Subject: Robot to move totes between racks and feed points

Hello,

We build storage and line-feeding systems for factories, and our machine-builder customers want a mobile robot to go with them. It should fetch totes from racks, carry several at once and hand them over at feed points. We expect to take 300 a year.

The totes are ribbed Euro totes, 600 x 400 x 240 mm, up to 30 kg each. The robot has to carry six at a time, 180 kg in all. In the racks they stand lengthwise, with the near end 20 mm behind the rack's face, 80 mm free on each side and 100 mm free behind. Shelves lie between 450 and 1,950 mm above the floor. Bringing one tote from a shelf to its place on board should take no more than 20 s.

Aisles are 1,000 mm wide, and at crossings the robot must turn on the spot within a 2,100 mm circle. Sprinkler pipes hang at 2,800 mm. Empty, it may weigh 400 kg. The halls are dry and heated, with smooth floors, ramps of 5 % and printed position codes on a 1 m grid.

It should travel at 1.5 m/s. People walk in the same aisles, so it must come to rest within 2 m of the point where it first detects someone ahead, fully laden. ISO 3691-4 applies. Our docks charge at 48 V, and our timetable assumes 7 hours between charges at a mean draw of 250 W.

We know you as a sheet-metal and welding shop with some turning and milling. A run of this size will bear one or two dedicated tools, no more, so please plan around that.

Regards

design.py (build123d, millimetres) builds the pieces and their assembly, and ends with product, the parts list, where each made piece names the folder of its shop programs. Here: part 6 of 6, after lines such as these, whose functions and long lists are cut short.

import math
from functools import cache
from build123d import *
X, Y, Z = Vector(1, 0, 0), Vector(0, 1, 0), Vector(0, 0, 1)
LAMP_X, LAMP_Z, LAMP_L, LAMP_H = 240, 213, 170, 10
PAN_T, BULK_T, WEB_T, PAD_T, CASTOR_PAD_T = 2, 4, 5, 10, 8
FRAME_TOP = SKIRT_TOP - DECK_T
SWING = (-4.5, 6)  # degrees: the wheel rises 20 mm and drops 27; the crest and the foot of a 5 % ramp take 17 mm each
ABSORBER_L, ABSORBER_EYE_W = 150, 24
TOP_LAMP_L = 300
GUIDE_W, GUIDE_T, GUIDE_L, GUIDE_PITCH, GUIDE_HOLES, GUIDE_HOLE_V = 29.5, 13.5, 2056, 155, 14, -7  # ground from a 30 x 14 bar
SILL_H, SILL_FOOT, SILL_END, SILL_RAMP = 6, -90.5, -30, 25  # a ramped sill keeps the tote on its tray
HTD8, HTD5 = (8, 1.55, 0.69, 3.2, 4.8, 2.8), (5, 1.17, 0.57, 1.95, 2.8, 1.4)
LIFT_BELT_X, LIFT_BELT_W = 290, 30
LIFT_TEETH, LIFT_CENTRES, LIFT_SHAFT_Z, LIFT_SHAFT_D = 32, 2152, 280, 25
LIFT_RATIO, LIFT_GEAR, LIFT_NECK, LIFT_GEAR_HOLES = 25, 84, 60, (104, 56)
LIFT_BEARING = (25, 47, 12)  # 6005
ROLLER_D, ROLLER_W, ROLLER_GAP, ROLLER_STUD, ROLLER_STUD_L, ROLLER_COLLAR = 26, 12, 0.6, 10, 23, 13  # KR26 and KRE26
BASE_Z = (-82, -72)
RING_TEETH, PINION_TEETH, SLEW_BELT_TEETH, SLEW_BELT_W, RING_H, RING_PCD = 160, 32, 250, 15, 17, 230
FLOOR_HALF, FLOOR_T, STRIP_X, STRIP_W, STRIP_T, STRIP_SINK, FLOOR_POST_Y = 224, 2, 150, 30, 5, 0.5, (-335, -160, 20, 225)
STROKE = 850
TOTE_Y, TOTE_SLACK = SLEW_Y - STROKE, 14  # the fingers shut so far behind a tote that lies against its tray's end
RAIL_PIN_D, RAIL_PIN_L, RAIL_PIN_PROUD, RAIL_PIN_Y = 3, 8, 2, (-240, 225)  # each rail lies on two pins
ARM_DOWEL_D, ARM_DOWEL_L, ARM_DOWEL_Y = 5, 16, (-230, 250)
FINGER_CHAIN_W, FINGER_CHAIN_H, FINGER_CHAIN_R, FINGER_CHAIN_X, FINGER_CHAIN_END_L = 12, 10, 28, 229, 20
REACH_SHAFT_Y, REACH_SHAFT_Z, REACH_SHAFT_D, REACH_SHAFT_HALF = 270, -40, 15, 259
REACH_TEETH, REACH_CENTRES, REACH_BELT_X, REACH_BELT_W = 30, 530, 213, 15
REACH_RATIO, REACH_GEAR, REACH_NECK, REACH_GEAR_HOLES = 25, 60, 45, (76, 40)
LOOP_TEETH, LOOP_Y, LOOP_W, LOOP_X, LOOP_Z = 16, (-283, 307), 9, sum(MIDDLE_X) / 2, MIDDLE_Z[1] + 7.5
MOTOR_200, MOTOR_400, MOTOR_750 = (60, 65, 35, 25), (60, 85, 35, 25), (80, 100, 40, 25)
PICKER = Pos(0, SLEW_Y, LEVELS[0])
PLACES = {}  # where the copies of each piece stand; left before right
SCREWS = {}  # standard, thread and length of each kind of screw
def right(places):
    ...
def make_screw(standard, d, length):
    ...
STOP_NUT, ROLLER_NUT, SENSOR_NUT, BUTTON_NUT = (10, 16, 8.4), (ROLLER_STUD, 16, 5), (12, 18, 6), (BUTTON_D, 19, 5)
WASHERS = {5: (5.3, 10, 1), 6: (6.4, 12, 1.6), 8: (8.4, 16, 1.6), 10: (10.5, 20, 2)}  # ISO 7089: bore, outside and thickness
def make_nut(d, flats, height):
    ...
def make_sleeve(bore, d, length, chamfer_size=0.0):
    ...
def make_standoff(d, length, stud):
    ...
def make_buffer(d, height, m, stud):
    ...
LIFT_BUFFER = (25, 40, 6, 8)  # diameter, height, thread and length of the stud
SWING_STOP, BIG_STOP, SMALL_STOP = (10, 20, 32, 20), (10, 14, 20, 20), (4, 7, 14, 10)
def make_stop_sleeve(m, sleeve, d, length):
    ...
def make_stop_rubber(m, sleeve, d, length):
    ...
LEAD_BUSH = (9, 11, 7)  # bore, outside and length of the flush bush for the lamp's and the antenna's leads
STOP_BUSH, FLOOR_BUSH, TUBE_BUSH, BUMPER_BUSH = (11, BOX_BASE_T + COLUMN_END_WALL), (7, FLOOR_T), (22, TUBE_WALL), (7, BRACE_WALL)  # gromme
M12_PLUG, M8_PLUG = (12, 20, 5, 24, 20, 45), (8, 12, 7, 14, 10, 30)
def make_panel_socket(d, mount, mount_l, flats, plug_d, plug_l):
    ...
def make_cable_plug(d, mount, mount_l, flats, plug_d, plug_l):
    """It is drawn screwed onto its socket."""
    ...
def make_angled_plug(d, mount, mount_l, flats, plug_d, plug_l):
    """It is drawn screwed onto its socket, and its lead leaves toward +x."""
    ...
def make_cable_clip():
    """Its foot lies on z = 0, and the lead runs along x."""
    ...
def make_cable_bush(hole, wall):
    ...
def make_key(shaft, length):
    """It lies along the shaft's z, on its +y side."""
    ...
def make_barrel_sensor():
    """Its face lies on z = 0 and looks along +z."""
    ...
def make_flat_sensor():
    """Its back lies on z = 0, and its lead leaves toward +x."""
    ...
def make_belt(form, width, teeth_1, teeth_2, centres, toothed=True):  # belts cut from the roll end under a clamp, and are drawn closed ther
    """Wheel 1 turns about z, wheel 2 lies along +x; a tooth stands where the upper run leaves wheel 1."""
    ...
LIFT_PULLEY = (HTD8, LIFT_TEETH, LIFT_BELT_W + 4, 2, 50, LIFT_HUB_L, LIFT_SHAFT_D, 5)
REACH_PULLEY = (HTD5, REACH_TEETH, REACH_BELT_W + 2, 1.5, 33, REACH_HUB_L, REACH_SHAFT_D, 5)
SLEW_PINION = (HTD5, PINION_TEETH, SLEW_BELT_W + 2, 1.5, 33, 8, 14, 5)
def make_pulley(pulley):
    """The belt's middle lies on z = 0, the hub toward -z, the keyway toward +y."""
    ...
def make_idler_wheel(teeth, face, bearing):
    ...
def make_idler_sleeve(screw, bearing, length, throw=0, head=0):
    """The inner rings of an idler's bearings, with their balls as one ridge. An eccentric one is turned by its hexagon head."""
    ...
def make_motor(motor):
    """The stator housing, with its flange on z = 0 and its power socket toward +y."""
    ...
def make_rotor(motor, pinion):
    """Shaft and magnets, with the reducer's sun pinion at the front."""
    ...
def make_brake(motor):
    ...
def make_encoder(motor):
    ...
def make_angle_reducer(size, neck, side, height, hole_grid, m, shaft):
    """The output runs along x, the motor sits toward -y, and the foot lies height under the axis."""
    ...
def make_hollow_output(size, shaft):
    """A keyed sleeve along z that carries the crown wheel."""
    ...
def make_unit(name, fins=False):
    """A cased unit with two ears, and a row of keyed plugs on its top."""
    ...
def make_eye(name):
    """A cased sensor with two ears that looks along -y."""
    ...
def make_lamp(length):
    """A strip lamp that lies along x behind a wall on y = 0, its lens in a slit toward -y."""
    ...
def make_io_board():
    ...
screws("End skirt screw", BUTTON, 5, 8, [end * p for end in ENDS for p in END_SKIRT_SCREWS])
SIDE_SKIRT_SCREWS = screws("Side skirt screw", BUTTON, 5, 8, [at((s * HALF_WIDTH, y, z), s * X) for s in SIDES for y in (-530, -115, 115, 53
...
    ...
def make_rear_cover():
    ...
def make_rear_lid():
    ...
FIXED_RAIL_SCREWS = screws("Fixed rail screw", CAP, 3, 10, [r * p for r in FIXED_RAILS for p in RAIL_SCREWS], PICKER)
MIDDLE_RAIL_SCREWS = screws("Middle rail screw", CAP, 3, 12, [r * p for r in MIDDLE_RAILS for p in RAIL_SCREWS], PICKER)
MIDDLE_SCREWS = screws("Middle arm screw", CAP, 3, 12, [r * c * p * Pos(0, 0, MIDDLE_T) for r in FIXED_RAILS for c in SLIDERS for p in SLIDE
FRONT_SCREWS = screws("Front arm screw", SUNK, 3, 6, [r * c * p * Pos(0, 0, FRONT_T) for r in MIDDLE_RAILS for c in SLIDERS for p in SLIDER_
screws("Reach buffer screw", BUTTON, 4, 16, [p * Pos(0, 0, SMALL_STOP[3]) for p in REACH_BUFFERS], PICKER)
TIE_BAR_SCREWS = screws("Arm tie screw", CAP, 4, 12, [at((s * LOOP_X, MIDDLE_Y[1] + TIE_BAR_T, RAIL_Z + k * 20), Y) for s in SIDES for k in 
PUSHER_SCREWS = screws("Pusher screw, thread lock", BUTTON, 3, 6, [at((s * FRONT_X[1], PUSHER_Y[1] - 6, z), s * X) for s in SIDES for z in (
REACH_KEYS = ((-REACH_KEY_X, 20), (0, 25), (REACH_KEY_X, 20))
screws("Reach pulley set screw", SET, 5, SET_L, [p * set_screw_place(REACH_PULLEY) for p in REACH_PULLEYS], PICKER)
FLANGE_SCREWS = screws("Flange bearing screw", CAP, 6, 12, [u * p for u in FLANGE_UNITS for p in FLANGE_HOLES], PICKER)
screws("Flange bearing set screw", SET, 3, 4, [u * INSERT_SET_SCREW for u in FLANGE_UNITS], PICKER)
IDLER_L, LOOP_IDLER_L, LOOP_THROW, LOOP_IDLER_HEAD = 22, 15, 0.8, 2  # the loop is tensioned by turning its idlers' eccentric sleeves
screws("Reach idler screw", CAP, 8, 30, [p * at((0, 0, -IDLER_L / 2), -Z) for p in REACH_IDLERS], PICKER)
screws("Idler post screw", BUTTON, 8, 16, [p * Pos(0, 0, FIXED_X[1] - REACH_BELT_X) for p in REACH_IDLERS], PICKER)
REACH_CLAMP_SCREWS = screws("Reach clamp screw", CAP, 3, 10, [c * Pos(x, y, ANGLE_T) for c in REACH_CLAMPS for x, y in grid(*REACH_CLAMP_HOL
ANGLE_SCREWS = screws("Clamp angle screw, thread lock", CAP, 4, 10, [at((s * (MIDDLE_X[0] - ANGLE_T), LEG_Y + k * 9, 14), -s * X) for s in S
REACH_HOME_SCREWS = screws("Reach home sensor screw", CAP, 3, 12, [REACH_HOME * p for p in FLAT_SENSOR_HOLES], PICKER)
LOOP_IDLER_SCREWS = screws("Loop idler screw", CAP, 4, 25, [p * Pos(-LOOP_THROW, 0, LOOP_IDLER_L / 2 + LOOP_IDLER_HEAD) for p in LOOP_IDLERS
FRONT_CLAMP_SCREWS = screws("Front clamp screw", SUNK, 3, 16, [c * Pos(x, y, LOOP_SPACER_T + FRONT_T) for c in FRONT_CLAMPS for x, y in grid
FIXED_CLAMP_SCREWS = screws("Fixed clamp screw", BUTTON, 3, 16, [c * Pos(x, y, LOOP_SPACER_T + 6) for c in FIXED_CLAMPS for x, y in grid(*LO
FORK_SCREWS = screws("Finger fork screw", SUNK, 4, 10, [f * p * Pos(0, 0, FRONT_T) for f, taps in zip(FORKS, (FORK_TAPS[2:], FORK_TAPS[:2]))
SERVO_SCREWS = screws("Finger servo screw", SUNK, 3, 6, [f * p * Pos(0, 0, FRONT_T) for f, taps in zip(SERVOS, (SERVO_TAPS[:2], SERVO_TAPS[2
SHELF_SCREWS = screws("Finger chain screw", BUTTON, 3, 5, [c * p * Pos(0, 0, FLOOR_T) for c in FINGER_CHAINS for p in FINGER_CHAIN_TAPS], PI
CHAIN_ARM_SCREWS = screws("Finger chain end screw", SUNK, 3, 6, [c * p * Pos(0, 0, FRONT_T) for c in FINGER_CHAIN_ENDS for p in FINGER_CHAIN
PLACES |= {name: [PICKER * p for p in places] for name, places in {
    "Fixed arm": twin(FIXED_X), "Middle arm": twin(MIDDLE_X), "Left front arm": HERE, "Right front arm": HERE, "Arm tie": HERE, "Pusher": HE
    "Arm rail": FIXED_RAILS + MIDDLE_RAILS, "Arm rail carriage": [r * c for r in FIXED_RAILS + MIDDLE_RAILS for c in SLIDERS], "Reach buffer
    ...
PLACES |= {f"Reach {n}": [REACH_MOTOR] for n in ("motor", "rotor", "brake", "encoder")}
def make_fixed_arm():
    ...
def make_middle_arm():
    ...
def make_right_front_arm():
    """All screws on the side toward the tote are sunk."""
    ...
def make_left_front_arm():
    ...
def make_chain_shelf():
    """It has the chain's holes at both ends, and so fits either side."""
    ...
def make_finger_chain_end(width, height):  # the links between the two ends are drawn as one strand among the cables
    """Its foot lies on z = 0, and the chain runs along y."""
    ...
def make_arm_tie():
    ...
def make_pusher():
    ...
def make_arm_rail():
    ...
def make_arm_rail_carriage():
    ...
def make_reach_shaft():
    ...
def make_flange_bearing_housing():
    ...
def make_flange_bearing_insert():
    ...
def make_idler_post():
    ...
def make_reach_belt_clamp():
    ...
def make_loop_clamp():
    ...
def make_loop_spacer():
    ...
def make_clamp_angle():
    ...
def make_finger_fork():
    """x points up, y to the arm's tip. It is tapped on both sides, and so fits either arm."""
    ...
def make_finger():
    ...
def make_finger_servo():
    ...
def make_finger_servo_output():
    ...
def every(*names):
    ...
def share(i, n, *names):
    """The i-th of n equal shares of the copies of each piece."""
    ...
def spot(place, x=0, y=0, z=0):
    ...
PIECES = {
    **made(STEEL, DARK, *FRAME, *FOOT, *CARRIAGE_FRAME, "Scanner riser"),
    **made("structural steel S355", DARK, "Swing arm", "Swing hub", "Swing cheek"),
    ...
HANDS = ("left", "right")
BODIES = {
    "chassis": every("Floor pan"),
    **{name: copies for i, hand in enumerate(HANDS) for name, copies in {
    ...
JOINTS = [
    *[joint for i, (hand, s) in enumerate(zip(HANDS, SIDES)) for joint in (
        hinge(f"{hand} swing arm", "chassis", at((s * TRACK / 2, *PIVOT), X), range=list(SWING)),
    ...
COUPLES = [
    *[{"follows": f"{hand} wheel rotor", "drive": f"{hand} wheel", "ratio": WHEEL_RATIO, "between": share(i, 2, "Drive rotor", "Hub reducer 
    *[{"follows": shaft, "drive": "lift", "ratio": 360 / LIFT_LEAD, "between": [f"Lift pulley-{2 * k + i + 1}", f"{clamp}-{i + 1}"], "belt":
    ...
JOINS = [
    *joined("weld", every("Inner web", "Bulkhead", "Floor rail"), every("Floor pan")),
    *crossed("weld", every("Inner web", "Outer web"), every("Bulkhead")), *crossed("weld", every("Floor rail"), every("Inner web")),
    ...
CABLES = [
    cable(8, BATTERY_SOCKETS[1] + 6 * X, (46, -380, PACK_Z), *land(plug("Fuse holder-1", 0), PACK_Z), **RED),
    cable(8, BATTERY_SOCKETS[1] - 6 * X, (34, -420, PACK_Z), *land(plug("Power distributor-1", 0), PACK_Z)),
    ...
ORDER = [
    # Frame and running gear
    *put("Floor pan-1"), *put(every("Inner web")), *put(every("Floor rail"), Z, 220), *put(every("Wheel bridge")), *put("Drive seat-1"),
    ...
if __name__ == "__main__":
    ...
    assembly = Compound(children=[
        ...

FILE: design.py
        *[p * make_switch_skirt() for p in PLACES["Switch skirt"]],  # Switch skirt
        *[p * make_band() for p in PLACES["Band"]],  # Band
        *[p * make_band_cap() for p in PLACES["Band cap"]],  # Band cap
        *[p * make_tray_deck() for p in PLACES["Tray deck"]],  # Tray deck
        *[p * make_picker_deck() for p in PLACES["Picker deck"]],  # Picker deck
        *[p * make_lift_guard() for p in PLACES["Lift guard"]],  # Lift guard
        *[p * make_pulley_cap() for p in PLACES["Pulley cap"]],  # Pulley cap
        *[p * make_standoff(*DECK_POST) for p in PLACES["Deck post"]],  # Deck post
        *[p * make_shoulder_top() for p in PLACES["Shoulder top"]],  # Shoulder top
        *[p * make_shoulder_cheek() for p in PLACES["Shoulder cheek"]],  # Shoulder cheek
        *[p * make_scanner() for p in PLACES["Scanner"]],  # Scanner
        *[p * make_scanner_riser() for p in PLACES["Scanner riser"]],  # Scanner riser
        *[p * make_scanner_plate() for p in PLACES["Scanner plate"]],  # Scanner plate
        *[p * make_ultrasonic_sensor() for p in PLACES["Ultrasonic sensor"]],  # Ultrasonic sensor
        *[p * make_bumper_strip() for p in PLACES["Bumper strip"]],  # Bumper strip
        *[p * make_bumper_beam() for p in PLACES["Bumper beam"]],  # Bumper beam
        *[p * make_cable_bush(*BUMPER_BUSH) for p in PLACES["Bumper cable bush"]],  # Bumper cable bush
        *[p * make_charging_socket() for p in PLACES["Charging socket"]],  # Charging socket
        *[p * make_lamp(LAMP_L) for p in PLACES["End lamp"]],  # End lamp
        *[p * make_push_button() for p in PLACES["Start button"]],  # Start button
        *[p * make_push_button() for p in PLACES["Reset button"]],  # Reset button
        *[p * make_nut(*BUTTON_NUT) for p in PLACES["Button nut"]],  # Button nut
        *[p * make_left_column() for p in PLACES["Left column"]],  # Left column
        *[p * make_right_column() for p in PLACES["Right column"]],  # Right column
        *[p * make_guide_track() for p in PLACES["Guide track"]],  # Guide track
        *[p * make_foot_plate() for p in PLACES["Foot plate"]],  # Foot plate
        *[p * make_foot_cheek() for p in PLACES["Foot cheek"]],  # Foot cheek
        *[p * make_foot_gusset() for p in PLACES["Foot gusset"]],  # Foot gusset
        *[p * make_sleeve(0, 8, 2 * PAD_T, 0.8) for p in PLACES["Foot dowel"]],  # Foot dowel
        *[p * make_top_tie() for p in PLACES["Top tie"]],  # Top tie
        *[p * make_top_hood() for p in PLACES["Top hood"]],  # Top hood
        *[p * make_lamp(TOP_LAMP_L) for p in PLACES["Top lamp"]],  # Top lamp
        *[p * make_antenna() for p in PLACES["Antenna"]],  # Antenna
        *[p * make_stop_base() for p in PLACES["Stop base"]],  # Stop base
        *[p * make_standoff(*BOX_POST) for p in PLACES["Stop post"]],  # Stop post
        *[p * make_left_stop_housing() for p in PLACES["Left stop housing"]],  # Left stop housing
        *[p * make_right_stop_housing() for p in PLACES["Right stop housing"]],  # Right stop housing
        *[p * make_flat_sensor() for p in PLACES["Lift limit sensor"]],  # Lift limit sensor
        *[p * make_cable_bush(*STOP_BUSH) for p in PLACES["Stop cable bush"]],  # Stop cable bush
        *[p * make_sleeve(*LEAD_BUSH) for p in PLACES["Lead bush"]],  # Lead bush
        *[p * make_chain_guide() for p in PLACES["Chain guide"]],  # Chain guide
        *[p * make_chain_end() for p in PLACES["Lift chain"]],  # Lift chain
        *[p * make_chain_end() for p in PLACES["Chain moving end"]],  # Chain moving end
        *[p * make_panel_socket(*M12_PLUG) for p in PLACES["Chain socket"]],  # Chain socket
        *[p * make_angled_plug(*M12_PLUG) for p in PLACES["Chain plug"]],  # Chain plug
        *[p * make_panel_socket(*M8_PLUG) for p in PLACES["Sensor socket"]],  # Sensor socket
        *[p * make_cable_plug(*M8_PLUG) for p in PLACES["Sensor plug"]],  # Sensor plug
        *[p * make_emergency_stop_body() for p in PLACES["Emergency stop body"]],  # Emergency stop body
        *[p * make_emergency_stop_head() for p in PLACES["Emergency stop head"]],  # Emergency stop head

        *[p * make_emergency_stop_nut() for p in PLACES["Emergency stop nut"]],  # Emergency stop nut
        *[p * make_emergency_stop_contacts() for p in PLACES["Emergency stop contacts"]],  # Emergency stop contacts
        *[p * make_bearing_block() for p in PLACES["Bearing block"]],  # Bearing block
        *[p * make_sleeve(32.06, *LIFT_BEARING[1:]) for p in PLACES["Lift bearing outer ring"]],  # Lift bearing outer ring
        *[p * make_sleeve(LIFT_BEARING[0], 32, LIFT_BEARING[2]) for p in PLACES["Lift bearing inner ring"]],  # Lift bearing inner ring
        *[p * make_buffer(*LIFT_BUFFER) for p in PLACES["Lift buffer"]],  # Lift buffer
        *[p * make_lift_shaft() for p in PLACES["Lift shaft"]],  # Lift shaft
        *[p * make_pulley(LIFT_PULLEY) for p in PLACES["Lift pulley"]],  # Lift pulley
        *[p * make_key(LIFT_SHAFT_D, LIFT_KEYS[0][1]) for p in PLACES["Lift pulley key"]],  # Lift pulley key
        *[p * make_key(LIFT_SHAFT_D, LIFT_KEYS[1][1]) for p in PLACES["Lift reducer key"]],  # Lift reducer key
        *[p * make_lift_spacer() for p in PLACES["Lift spacer"]],  # Lift spacer
        *[p * make_belt(HTD8, LIFT_BELT_W, LIFT_TEETH, LIFT_TEETH, LIFT_CENTRES) for p in PLACES["Lift belt"]],  # Lift belt
        *[p * make_angle_reducer(LIFT_GEAR, LIFT_NECK, MOTOR_750[0], LIFT_SHAFT_Z - FRAME_TOP, LIFT_GEAR_HOLES, 8, LIFT_SHAFT_D) for p in PLACES["Lift reducer"]],  # Lift reducer
        *[p * make_hollow_output(LIFT_GEAR, LIFT_SHAFT_D) for p in PLACES["Lift reducer output"]],  # Lift reducer output
        *[p * make_motor(MOTOR_750) for p in PLACES["Lift motor"]],  # Lift motor
        *[p * make_rotor(MOTOR_750, LIFT_NECK + 6.5) for p in PLACES["Lift rotor"]],  # Lift rotor
        *[p * make_brake(MOTOR_750) for p in PLACES["Lift brake"]],  # Lift brake
        *[p * make_encoder(MOTOR_750) for p in PLACES["Lift encoder"]],  # Lift encoder
        *[p * make_beam() for p in PLACES["Beam"]],  # Beam
        *[p * make_beam_end() for p in PLACES["Beam end"]],  # Beam end
        *[p * make_beam_shim() for p in PLACES["Beam shim"]],  # Beam shim
        *[p * make_tray() for p in PLACES["Tray"]],  # Tray
        *[p * make_tray_bracket() for p in PLACES["Tray bracket"]],  # Tray bracket
        *[p * make_tray_sensor() for p in PLACES["Tray sensor"]],  # Tray sensor
        *[p * make_cable_clip() for p in PLACES["Tray clip"]],  # Tray clip
        *[p * make_cable_clip() for p in PLACES["Beam clip"]],  # Beam clip
        *[p * make_tote() for p in PLACES["Tote"]],  # Tote
        *[p * make_carriage_cheek() for p in PLACES["Carriage cheek"]],  # Carriage cheek
        *[p * make_carriage_tube() for p in PLACES["Carriage tube"]],  # Carriage tube
        *[p * make_slew_seat() for p in PLACES["Slew seat"]],  # Slew seat
        *[p * make_roller_lug() for p in PLACES["Roller lug"]],  # Roller lug
        *[p * make_eccentric_roller_lug() for p in PLACES["Eccentric roller lug"]],  # Eccentric roller lug
        *[p * make_belt_lug() for p in PLACES["Belt lug"]],  # Belt lug
        *[p * make_cable_bracket() for p in PLACES["Cable bracket"]],  # Cable bracket
        *[p * make_limit_flag() for p in PLACES["Limit flag"]],  # Limit flag
        *[p * make_buffer_pad() for p in PLACES["Buffer pad"]],  # Buffer pad
        *[p * make_cable_pan() for p in PLACES["Cable pan"]],  # Cable pan
        *[p * make_lift_belt_clamp() for p in PLACES["Lift belt clamp"]],  # Lift belt clamp
        *[p * make_lift_belt_tensioner() for p in PLACES["Lift belt tensioner"]],  # Lift belt tensioner
        *[p * make_sleeve(*WASHERS[5]) for p in PLACES["Lift clamp washer"]],  # Lift clamp washer
        *[p * make_roller_stud(ROLLER_STUD) for p in PLACES["Roller stud"]],  # Roller stud
        *[p * make_roller_ring() for p in PLACES["Roller ring"]],  # Roller ring
        *[p * make_roller_stud(ROLLER_COLLAR) for p in PLACES["Eccentric roller stud"]],  # Eccentric roller stud
        *[p * make_roller_ring() for p in PLACES["Eccentric roller ring"]],  # Eccentric roller ring
        *[p * make_sleeve(*WASHERS[10]) for p in PLACES["Roller washer"]],  # Roller washer
        *[p * make_nut(*ROLLER_NUT) for p in PLACES["Roller nut"]],  # Roller nut
        *[p * make_slew_stop_block() for p in PLACES["Slew stop block"]],  # Slew stop block
        *[p * make_cable_bush(*TUBE_BUSH) for p in PLACES["Tube cable bush"]],  # Tube cable bush
        *[p * make_slew_bearing_outer_ring() for p in PLACES["Slew bearing outer ring"]],  # Slew bearing outer ring
        *[p * make_slew_bearing_inner_ring() for p in PLACES["Slew bearing inner ring"]],  # Slew bearing inner ring
        *[p * make_slew_pulley() for p in PLACES["Slew pulley"]],  # Slew pulley
        *[p * make_slew_hub() for p in PLACES["Slew hub"]],  # Slew hub
        *[p * make_belt(HTD5, SLEW_BELT_W, RING_TEETH, PINION_TEETH, SLEW_CENTRES) for p in PLACES["Slew belt"]],  # Slew belt
        *[p * make_pulley(SLEW_PINION) for p in PLACES["Slew pinion"]],  # Slew pinion
        *[p * make_key(SLEW_PINION[6], 16) for p in PLACES["Slew key"]],  # Slew key
        *[p * make_slew_reducer() for p in PLACES["Slew reducer"]],  # Slew reducer
        *[p * make_slew_reducer_output() for p in PLACES["Slew reducer output"]],  # Slew reducer output
        *[p * make_barrel_sensor() for p in PLACES["Slew home sensor"]],  # Slew home sensor
        *[p * make_sleeve(*WASHERS[6]) for p in PLACES["Slew reducer washer"]],  # Slew reducer washer
        *[p * make_stop_rubber(*BIG_STOP) for p in PLACES["Slew dog"]],  # Slew dog
        *[p * make_stop_sleeve(*BIG_STOP) for p in PLACES["Slew dog sleeve"]],  # Slew dog sleeve
        *[p * make_pinion_guard() for p in PLACES["Pinion guard"]],  # Pinion guard
        *[p * make_motor(MOTOR_200) for p in PLACES["Slew motor"]],  # Slew motor
        *[p * make_rotor(MOTOR_200, 24.5) for p in PLACES["Slew rotor"]],  # Slew rotor
        *[p * make_brake(MOTOR_200) for p in PLACES["Slew brake"]],  # Slew brake
        *[p * make_encoder(MOTOR_200) for p in PLACES["Slew encoder"]],  # Slew encoder
        *[p * make_picker_base() for p in PLACES["Picker base"]],  # Picker base
        *[p * make_picker_floor() for p in PLACES["Picker floor"]],  # Picker floor
        *[p * make_chain_shelf() for p in PLACES["Chain shelf"]],  # Chain shelf
        *[p * make_tray_sensor() for p in PLACES["Tote sensor"]],  # Tote sensor
        *[p * make_cable_bush(*FLOOR_BUSH) for p in PLACES["Floor cable bush"]],  # Floor cable bush
        *[p * make_wear_strip() for p in PLACES["Wear strip"]],  # Wear strip
        *[p * make_standoff(*FLOOR_POST) for p in PLACES["Floor post"]],  # Floor post
        *[p * make_left_side_cover() for p in PLACES["Left side cover"]],  # Left side cover
        *[p * make_right_side_cover() for p in PLACES["Right side cover"]],  # Right side cover
        *[p * make_standoff(*COVER_POST) for p in PLACES["Cover post"]],  # Cover post
        *[p * make_rear_cover() for p in PLACES["Rear cover"]],  # Rear cover
        *[p * make_rear_lid() for p in PLACES["Rear lid"]],  # Rear lid
        *[p * make_io_board() for p in PLACES["IO board"]],  # IO board
        *[p * make_standoff(*BOARD_STANDOFF) for p in PLACES["Board post"]],  # Board post
        *[p * make_unit("Picker servo drive", True) for p in PLACES["Picker servo drive"]],  # Picker servo drive
        *[p * make_unit("Picker terminal block") for p in PLACES["Picker terminal block"]],  # Picker terminal block
        *[p * make_eye("Picker camera") for p in PLACES["Picker camera"]],  # Picker camera
        *[p * make_eye("Distance sensor") for p in PLACES["Distance sensor"]],  # Distance sensor
        *[p * make_fixed_arm() for p in PLACES["Fixed arm"]],  # Fixed arm
        *[p * make_sleeve(0, ARM_DOWEL_D, ARM_DOWEL_L, 0.5) for p in PLACES["Arm dowel"]],  # Arm dowel
        *[p * make_middle_arm() for p in PLACES["Middle arm"]],  # Middle arm
        *[p * make_left_front_arm() for p in PLACES["Left front arm"]],  # Left front arm
        *[p * make_right_front_arm() for p in PLACES["Right front arm"]],  # Right front arm
        *[p * make_arm_tie() for p in PLACES["Arm tie"]],  # Arm tie
        *[p * make_pusher() for p in PLACES["Pusher"]],  # Pusher
        *[p * make_arm_rail() for p in PLACES["Arm rail"]],  # Arm rail
        *[p * make_sleeve(0, RAIL_PIN_D, RAIL_PIN_L, 0.3) for p in PLACES["Rail pin"]],  # Rail pin
        *[p * make_arm_rail_carriage() for p in PLACES["Arm rail carriage"]],  # Arm rail carriage
        *[p * make_stop_rubber(*SMALL_STOP) for p in PLACES["Reach buffer"]],  # Reach buffer
        *[p * make_stop_sleeve(*SMALL_STOP) for p in PLACES["Reach buffer sleeve"]],  # Reach buffer sleeve
        *[p * make_reach_shaft() for p in PLACES["Reach shaft"]],  # Reach shaft
        *[p * make_pulley(REACH_PULLEY) for p in PLACES["Reach pulley"]],  # Reach pulley
        *[p * make_key(REACH_SHAFT_D, REACH_KEYS[0][1]) for p in PLACES["Reach pulley key"]],  # Reach pulley key
        *[p * make_key(REACH_SHAFT_D, REACH_KEYS[1][1]) for p in PLACES["Reach reducer key"]],  # Reach reducer key
        *[p * make_angle_reducer(REACH_GEAR, REACH_NECK, MOTOR_200[0], REACH_SHAFT_Z - BASE_Z[1], REACH_GEAR_HOLES, 5, REACH_SHAFT_D) for p in PLACES["Reach reducer"]],  # Reach reducer
        *[p * make_hollow_output(REACH_GEAR, REACH_SHAFT_D) for p in PLACES["Reach reducer output"]],  # Reach reducer output
        *[p * make_flange_bearing_housing() for p in PLACES["Flange bearing housing"]],  # Flange bearing housing
        *[p * make_flange_bearing_insert() for p in PLACES["Flange bearing insert"]],  # Flange bearing insert
        *[p * make_idler_wheel(REACH_TEETH, REACH_BELT_W + 2, 22) for p in PLACES["Reach idler wheel"]],  # Reach idler wheel
        *[p * make_idler_sleeve(8, 22, IDLER_L) for p in PLACES["Reach idler sleeve"]],  # Reach idler sleeve
        *[p * make_idler_post() for p in PLACES["Idler post"]],  # Idler post
        *[p * make_belt(HTD5, REACH_BELT_W, REACH_TEETH, REACH_TEETH, REACH_CENTRES) for p in PLACES["Reach belt"]],  # Reach belt
        *[p * make_reach_belt_clamp() for p in PLACES["Reach belt clamp"]],  # Reach belt clamp
        *[p * make_clamp_angle() for p in PLACES["Clamp angle"]],  # Clamp angle
        *[p * make_flat_sensor() for p in PLACES["Reach home sensor"]],  # Reach home sensor
        *[p * make_nut(*SENSOR_NUT) for p in PLACES["Sensor nut"]],  # Sensor nut
        *[p * make_idler_wheel(LOOP_TEETH, LOOP_W + 1, 13) for p in PLACES["Loop idler wheel"]],  # Loop idler wheel
        *[p * make_idler_sleeve(4, 13, LOOP_IDLER_L, LOOP_THROW, LOOP_IDLER_HEAD) for p in PLACES["Loop idler sleeve"]],  # Loop idler sleeve
        *[p * make_belt(HTD5, LOOP_W, LOOP_TEETH, LOOP_TEETH, LOOP_Y[1] - LOOP_Y[0], False) for p in PLACES["Loop belt"]],  # Loop belt
        *[p * make_loop_clamp() for p in PLACES["Loop clamp"]],  # Loop clamp
        *[p * make_loop_spacer() for p in PLACES["Loop spacer"]],  # Loop spacer
        *[p * make_finger() for p in PLACES["Finger"]],  # Finger
        *[p * make_finger_fork() for p in PLACES["Finger fork"]],  # Finger fork
        *[p * make_finger_servo() for p in PLACES["Finger servo"]],  # Finger servo
        *[p * make_finger_servo_output() for p in PLACES["Finger servo output"]],  # Finger servo output
        *[p * make_finger_chain_end(FINGER_CHAIN_W, FINGER_CHAIN_H) for p in PLACES["Finger chain"]],  # Finger chain
        *[p * make_finger_chain_end(FINGER_CHAIN_H, FINGER_CHAIN_W + 2) for p in PLACES["Finger chain end"]],  # Finger chain end
        *[p * make_cable_clip() for p in PLACES["Arm clip"]],  # Arm clip
        *[p * make_motor(MOTOR_200) for p in PLACES["Reach motor"]],  # Reach motor
        *[p * make_rotor(MOTOR_200, REACH_NECK + 6.5) for p in PLACES["Reach rotor"]],  # Reach rotor
        *[p * make_brake(MOTOR_200) for p in PLACES["Reach brake"]],  # Reach brake
        *[p * make_encoder(MOTOR_200) for p in PLACES["Reach encoder"]],  # Reach encoder
        *[p * make_screw(*SCREWS["End skirt screw"]) for p in PLACES["End skirt screw"]],  # End skirt screw
        *[p * make_screw(*SCREWS["Side skirt screw"]) for p in PLACES["Side skirt screw"]],  # Side skirt screw
        *[p * make_screw(*SCREWS["Band screw"]) for p in PLACES["Band screw"]],  # Band screw
        *[p * make_screw(*SCREWS["Shoulder screw"]) for p in PLACES["Shoulder screw"]],  # Shoulder screw
        *[p * make_screw(*SCREWS["Tray deck screw"]) for p in PLACES["Tray deck screw"]],  # Tray deck screw
        *[p * make_screw(*SCREWS["Picker deck screw"]) for p in PLACES["Picker deck screw"]],  # Picker deck screw
        *[p * make_screw(*SCREWS["Castor screw, thread lock"]) for p in PLACES["Castor screw, thread lock"]],  # Castor screw, thread lock
        *[p * make_screw(*SCREWS["Scanner bracket screw"]) for p in PLACES["Scanner bracket screw"]],  # Scanner bracket screw

        *[p * make_screw(*SCREWS["Keeper screw"]) for p in PLACES["Keeper screw"]],  # Keeper screw
        *[p * make_screw(*SCREWS["Swing stop screw"]) for p in PLACES["Swing stop screw"]],  # Swing stop screw
        *[p * make_screw(*SCREWS["Foot screw"]) for p in PLACES["Foot screw"]],  # Foot screw
        *[p * make_screw(*SCREWS["Column screw"]) for p in PLACES["Column screw"]],  # Column screw
        *[p * make_screw(*SCREWS["Lift reducer screw"]) for p in PLACES["Lift reducer screw"]],  # Lift reducer screw
        *[p * make_screw(*SCREWS["Floor camera screw"]) for p in PLACES["Floor camera screw"]],  # Floor camera screw
        *[p * make_screw(*SCREWS["Panel screw"]) for p in PLACES["Panel screw"]],  # Panel screw
        *[p * make_screw(*SCREWS["Strap screw"]) for p in PLACES["Strap screw"]],  # Strap screw
        *[p * make_screw(*SCREWS["Hub reducer screw"]) for p in PLACES["Hub reducer screw"]],  # Hub reducer screw
        *[p * make_screw(*SCREWS["Wheel screw, thread lock"]) for p in PLACES["Wheel screw, thread lock"]],  # Wheel screw, thread lock
        *[p * make_screw(*SCREWS["Unit screw, thread lock"]) for p in PLACES["Unit screw, thread lock"]],  # Unit screw, thread lock
        *[p * make_screw(*SCREWS["Standby battery screw, nylon patch"]) for p in PLACES["Standby battery screw, nylon patch"]],  # Standby battery screw, nylon patch
        *[p * make_screw(*SCREWS["Scanner screw"]) for p in PLACES["Scanner screw"]],  # Scanner screw
        *[p * make_screw(*SCREWS["Scanner levelling screw"]) for p in PLACES["Scanner levelling screw"]],  # Scanner levelling screw
        *[p * make_screw(*SCREWS["Ultrasonic sensor screw"]) for p in PLACES["Ultrasonic sensor screw"]],  # Ultrasonic sensor screw
        *[p * make_screw(*SCREWS["Brake release screw"]) for p in PLACES["Brake release screw"]],  # Brake release screw
        *[p * make_screw(*SCREWS["Bumper screw"]) for p in PLACES["Bumper screw"]],  # Bumper screw
        *[p * make_screw(*SCREWS["Socket screw"]) for p in PLACES["Socket screw"]],  # Socket screw
        *[p * make_screw(*SCREWS["Guide track screw"]) for p in PLACES["Guide track screw"]],  # Guide track screw
        *[p * make_screw(*SCREWS["Bearing block screw"]) for p in PLACES["Bearing block screw"]],  # Bearing block screw
        *[p * make_screw(*SCREWS["Top tie screw"]) for p in PLACES["Top tie screw"]],  # Top tie screw
        *[p * make_screw(*SCREWS["Top hood screw"]) for p in PLACES["Top hood screw"]],  # Top hood screw
        *[p * make_screw(*SCREWS["Foot cheek screw"]) for p in PLACES["Foot cheek screw"]],  # Foot cheek screw
        *[p * make_screw(*SCREWS["Beam screw"]) for p in PLACES["Beam screw"]],  # Beam screw
        *[p * make_screw(*SCREWS["Stop base screw"]) for p in PLACES["Stop base screw"]],  # Stop base screw
        *[p * make_screw(*SCREWS["Stop housing screw"]) for p in PLACES["Stop housing screw"]],  # Stop housing screw
        *[p * make_screw(*SCREWS["Stop front screw"]) for p in PLACES["Stop front screw"]],  # Stop front screw
        *[p * make_screw(*SCREWS["Lift pulley set screw"]) for p in PLACES["Lift pulley set screw"]],  # Lift pulley set screw
        *[p * make_screw(*SCREWS["Lift clamp screw"]) for p in PLACES["Lift clamp screw"]],  # Lift clamp screw
        *[p * make_screw(*SCREWS["Slew outer screw"]) for p in PLACES["Slew outer screw"]],  # Slew outer screw
        *[p * make_screw(*SCREWS["Slew pulley screw"]) for p in PLACES["Slew pulley screw"]],  # Slew pulley screw
        *[p * make_screw(*SCREWS["Stop block screw"]) for p in PLACES["Stop block screw"]],  # Stop block screw
        *[p * make_screw(*SCREWS["Slew reducer screw"]) for p in PLACES["Slew reducer screw"]],  # Slew reducer screw
        *[p * make_screw(*SCREWS["Slew pinion set screw"]) for p in PLACES["Slew pinion set screw"]],  # Slew pinion set screw
        *[p * make_screw(*SCREWS["Slew inner screw"]) for p in PLACES["Slew inner screw"]],  # Slew inner screw
        *[p * make_screw(*SCREWS["Slew dog screw"]) for p in PLACES["Slew dog screw"]],  # Slew dog screw
        *[p * make_screw(*SCREWS["Pinion guard screw"]) for p in PLACES["Pinion guard screw"]],  # Pinion guard screw
        *[p * make_screw(*SCREWS["Fixed arm screw"]) for p in PLACES["Fixed arm screw"]],  # Fixed arm screw
        *[p * make_screw(*SCREWS["Side cover screw"]) for p in PLACES["Side cover screw"]],  # Side cover screw
        *[p * make_screw(*SCREWS["Rear cover screw"]) for p in PLACES["Rear cover screw"]],  # Rear cover screw
        *[p * make_screw(*SCREWS["Floor screw"]) for p in PLACES["Floor screw"]],  # Floor screw
        *[p * make_screw(*SCREWS["Picker unit screw, nylon patch"]) for p in PLACES["Picker unit screw, nylon patch"]],  # Picker unit screw, nylon patch
        *[p * make_screw(*SCREWS["Board screw"]) for p in PLACES["Board screw"]],  # Board screw
        *[p * make_screw(*SCREWS["Reach reducer screw"]) for p in PLACES["Reach reducer screw"]],  # Reach reducer screw
        *[p * make_screw(*SCREWS["Fixed rail screw"]) for p in PLACES["Fixed rail screw"]],  # Fixed rail screw
        *[p * make_screw(*SCREWS["Middle rail screw"]) for p in PLACES["Middle rail screw"]],  # Middle rail screw
        *[p * make_screw(*SCREWS["Middle arm screw"]) for p in PLACES["Middle arm screw"]],  # Middle arm screw
        *[p * make_screw(*SCREWS["Front arm screw"]) for p in PLACES["Front arm screw"]],  # Front arm screw
        *[p * make_screw(*SCREWS["Reach buffer screw"]) for p in PLACES["Reach buffer screw"]],  # Reach buffer screw
        *[p * make_screw(*SCREWS["Arm tie screw"]) for p in PLACES["Arm tie screw"]],  # Arm tie screw
        *[p * make_screw(*SCREWS["Pusher screw, thread lock"]) for p in PLACES["Pusher screw, thread lock"]],  # Pusher screw, thread lock
        *[p * make_screw(*SCREWS["Reach pulley set screw"]) for p in PLACES["Reach pulley set screw"]],  # Reach pulley set screw
        *[p * make_screw(*SCREWS["Flange bearing screw"]) for p in PLACES["Flange bearing screw"]],  # Flange bearing screw
        *[p * make_screw(*SCREWS["Flange bearing set screw"]) for p in PLACES["Flange bearing set screw"]],  # Flange bearing set screw
        *[p * make_screw(*SCREWS["Reach idler screw"]) for p in PLACES["Reach idler screw"]],  # Reach idler screw
        *[p * make_screw(*SCREWS["Idler post screw"]) for p in PLACES["Idler post screw"]],  # Idler post screw
        *[p * make_screw(*SCREWS["Reach clamp screw"]) for p in PLACES["Reach clamp screw"]],  # Reach clamp screw
        *[p * make_screw(*SCREWS["Clamp angle screw, thread lock"]) for p in PLACES["Clamp angle screw, thread lock"]],  # Clamp angle screw, thread lock
        *[p * make_screw(*SCREWS["Loop idler screw"]) for p in PLACES["Loop idler screw"]],  # Loop idler screw
        *[p * make_screw(*SCREWS["Front clamp screw"]) for p in PLACES["Front clamp screw"]],  # Front clamp screw
        *[p * make_screw(*SCREWS["Fixed clamp screw"]) for p in PLACES["Fixed clamp screw"]],  # Fixed clamp screw
        *[p * make_screw(*SCREWS["Finger fork screw"]) for p in PLACES["Finger fork screw"]],  # Finger fork screw
        *[p * make_screw(*SCREWS["Finger servo screw"]) for p in PLACES["Finger servo screw"]],  # Finger servo screw
        *[p * make_screw(*SCREWS["Lift guard screw"]) for p in PLACES["Lift guard screw"]],  # Lift guard screw
        *[p * make_screw(*SCREWS["Isolator screw"]) for p in PLACES["Isolator screw"]],  # Isolator screw
        *[p * make_screw(*SCREWS["Limit sensor screw"]) for p in PLACES["Limit sensor screw"]],  # Limit sensor screw
        *[p * make_screw(*SCREWS["Chain guide screw"]) for p in PLACES["Chain guide screw"]],  # Chain guide screw
        *[p * make_screw(*SCREWS["Chain fixed end screw"]) for p in PLACES["Chain fixed end screw"]],  # Chain fixed end screw
        *[p * make_screw(*SCREWS["Chain moving end screw"]) for p in PLACES["Chain moving end screw"]],  # Chain moving end screw
        *[p * make_screw(*SCREWS["Belt tension screw"]) for p in PLACES["Belt tension screw"]],  # Belt tension screw
        *[p * make_screw(*SCREWS["Reach home sensor screw"]) for p in PLACES["Reach home sensor screw"]],  # Reach home sensor screw
        *[p * make_screw(*SCREWS["Finger chain screw"]) for p in PLACES["Finger chain screw"]],  # Finger chain screw
        *[p * make_screw(*SCREWS["Finger chain end screw"]) for p in PLACES["Finger chain end screw"]],  # Finger chain end screw
    ])

    product = {
        "name": "warehouse tote handling robot",
        "yearly": 300,
        "pieces": PIECES,
        "bodies": BODIES,
        "joins": JOINS,
        "joints": JOINTS,
        "couples": COUPLES,
        "stops": [{"joint": f"{hand} swing arm", "at": end, "between": [f"Swing arm-{i + 1}", f"Swing stop-{2 * i + k + 1}"]} for i, hand in enumerate(HANDS) for k, end in enumerate(SWING)],
        "loops": [{"between": [f"{hand} absorber rod", f"{hand} swing arm"], "at": spot(absorber, z=ABSORBER_L), "axis": list(X)} for hand, absorber in zip(HANDS, ABSORBERS)],
        "springs": [{"copy": f"Absorber spring-{i + 1}", "from": [f"{hand} absorber", spot(ABSORBERS[i], z=SPRING_SEATS[0])], "to": [f"{hand} absorber rod", spot(ABSORBERS[i], z=SPRING_SEATS[1])]}
                    for i, hand in enumerate(HANDS)],
        "drives": [
            *[{"joint": f"{hand} wheel", "by": share(i, 2, "Drive motor", "Drive rotor"), "rated": 24, "peak": 60, "speed": 860, "brake": True} for i, hand in enumerate(HANDS)],
            {"joint": "lift", "by": every("Lift motor", "Lift rotor"), "rated": 1300, "peak": 2600, "speed": 500, "brake": True},
            {"joint": "slew", "by": every("Slew motor", "Slew rotor"), "rated": 55, "peak": 80, "speed": 90, "brake": True},
            {"joint": "reach", "by": every("Reach motor", "Reach rotor"), "rated": 400, "peak": 600, "speed": 300, "brake": True},
            *[{"joint": f"{hand} finger", "by": share(i, 2, "Finger servo", "Finger servo output"), "rated": 1, "peak": 1.2, "speed": 300} for i, hand in enumerate(HANDS)]],
        "tools": [{"on": "Picker floor-1", "at": spot(PICKER, z=-STRIP_T), "payload_kg": 30}],
        "rolls": {"along": list(Y), "wheels": [[f"{hand} wheel", f"Drive tyre-{i + 1}"] for i, hand in enumerate(HANDS)] + [[f"castor wheel {k + 1}", f"Castor wheel-{k + 1}"] for k in range(len(CASTORS))]},
        "carries": [{"on": [tray], "newtons": 300} for tray in every("Tray")] + [{"on": every("Wear strip"), "newtons": 300}],
        "cables": CABLES,
        "order": ORDER,
        "show": [
            {"move": {"lift": SILL_H, "reach": STROKE / 2}, "seconds": 1.5},
            {"move": {"left finger": 90, "right finger": 90}, "seconds": 0.3},
            {"move": {"reach": 0, "tote": STROKE - TOTE_SLACK}, "seconds": 1.5},
            {"move": {"roll": -600, "lift": 800, "slew": -90}, "seconds": 1.7},
            {"move": {"reach": STROKE / 2, "tote": 0}, "seconds": 1.5},
            {"move": {"left finger": 0, "right finger": 0}, "seconds": 0.3}],
        "tolerances": {
            **{name: {"features": [{"at": spot(p, z=-depth), "position": 0.4} for p in row]}  # track and column are drilled from one jig
               for name, depth, row in (("Guide track", 8, right(GUIDE_SCREWS)), ("Right column", GUIDE_T + 3, right(GUIDE_SCREWS)), ("Left column", GUIDE_T + 3, GUIDE_SCREWS[:GUIDE_HOLES]))},
            "together": [["Foot plate", "Wheel bridge"], ["Fixed arm", "Picker base"]]},  # their dowel holes are reamed through both, once they are screwed together
        "spec": {"size": [None, None, 2500], "grams": 300000, "volts": 48, "watts": 250, "run_hours": 7},
    }
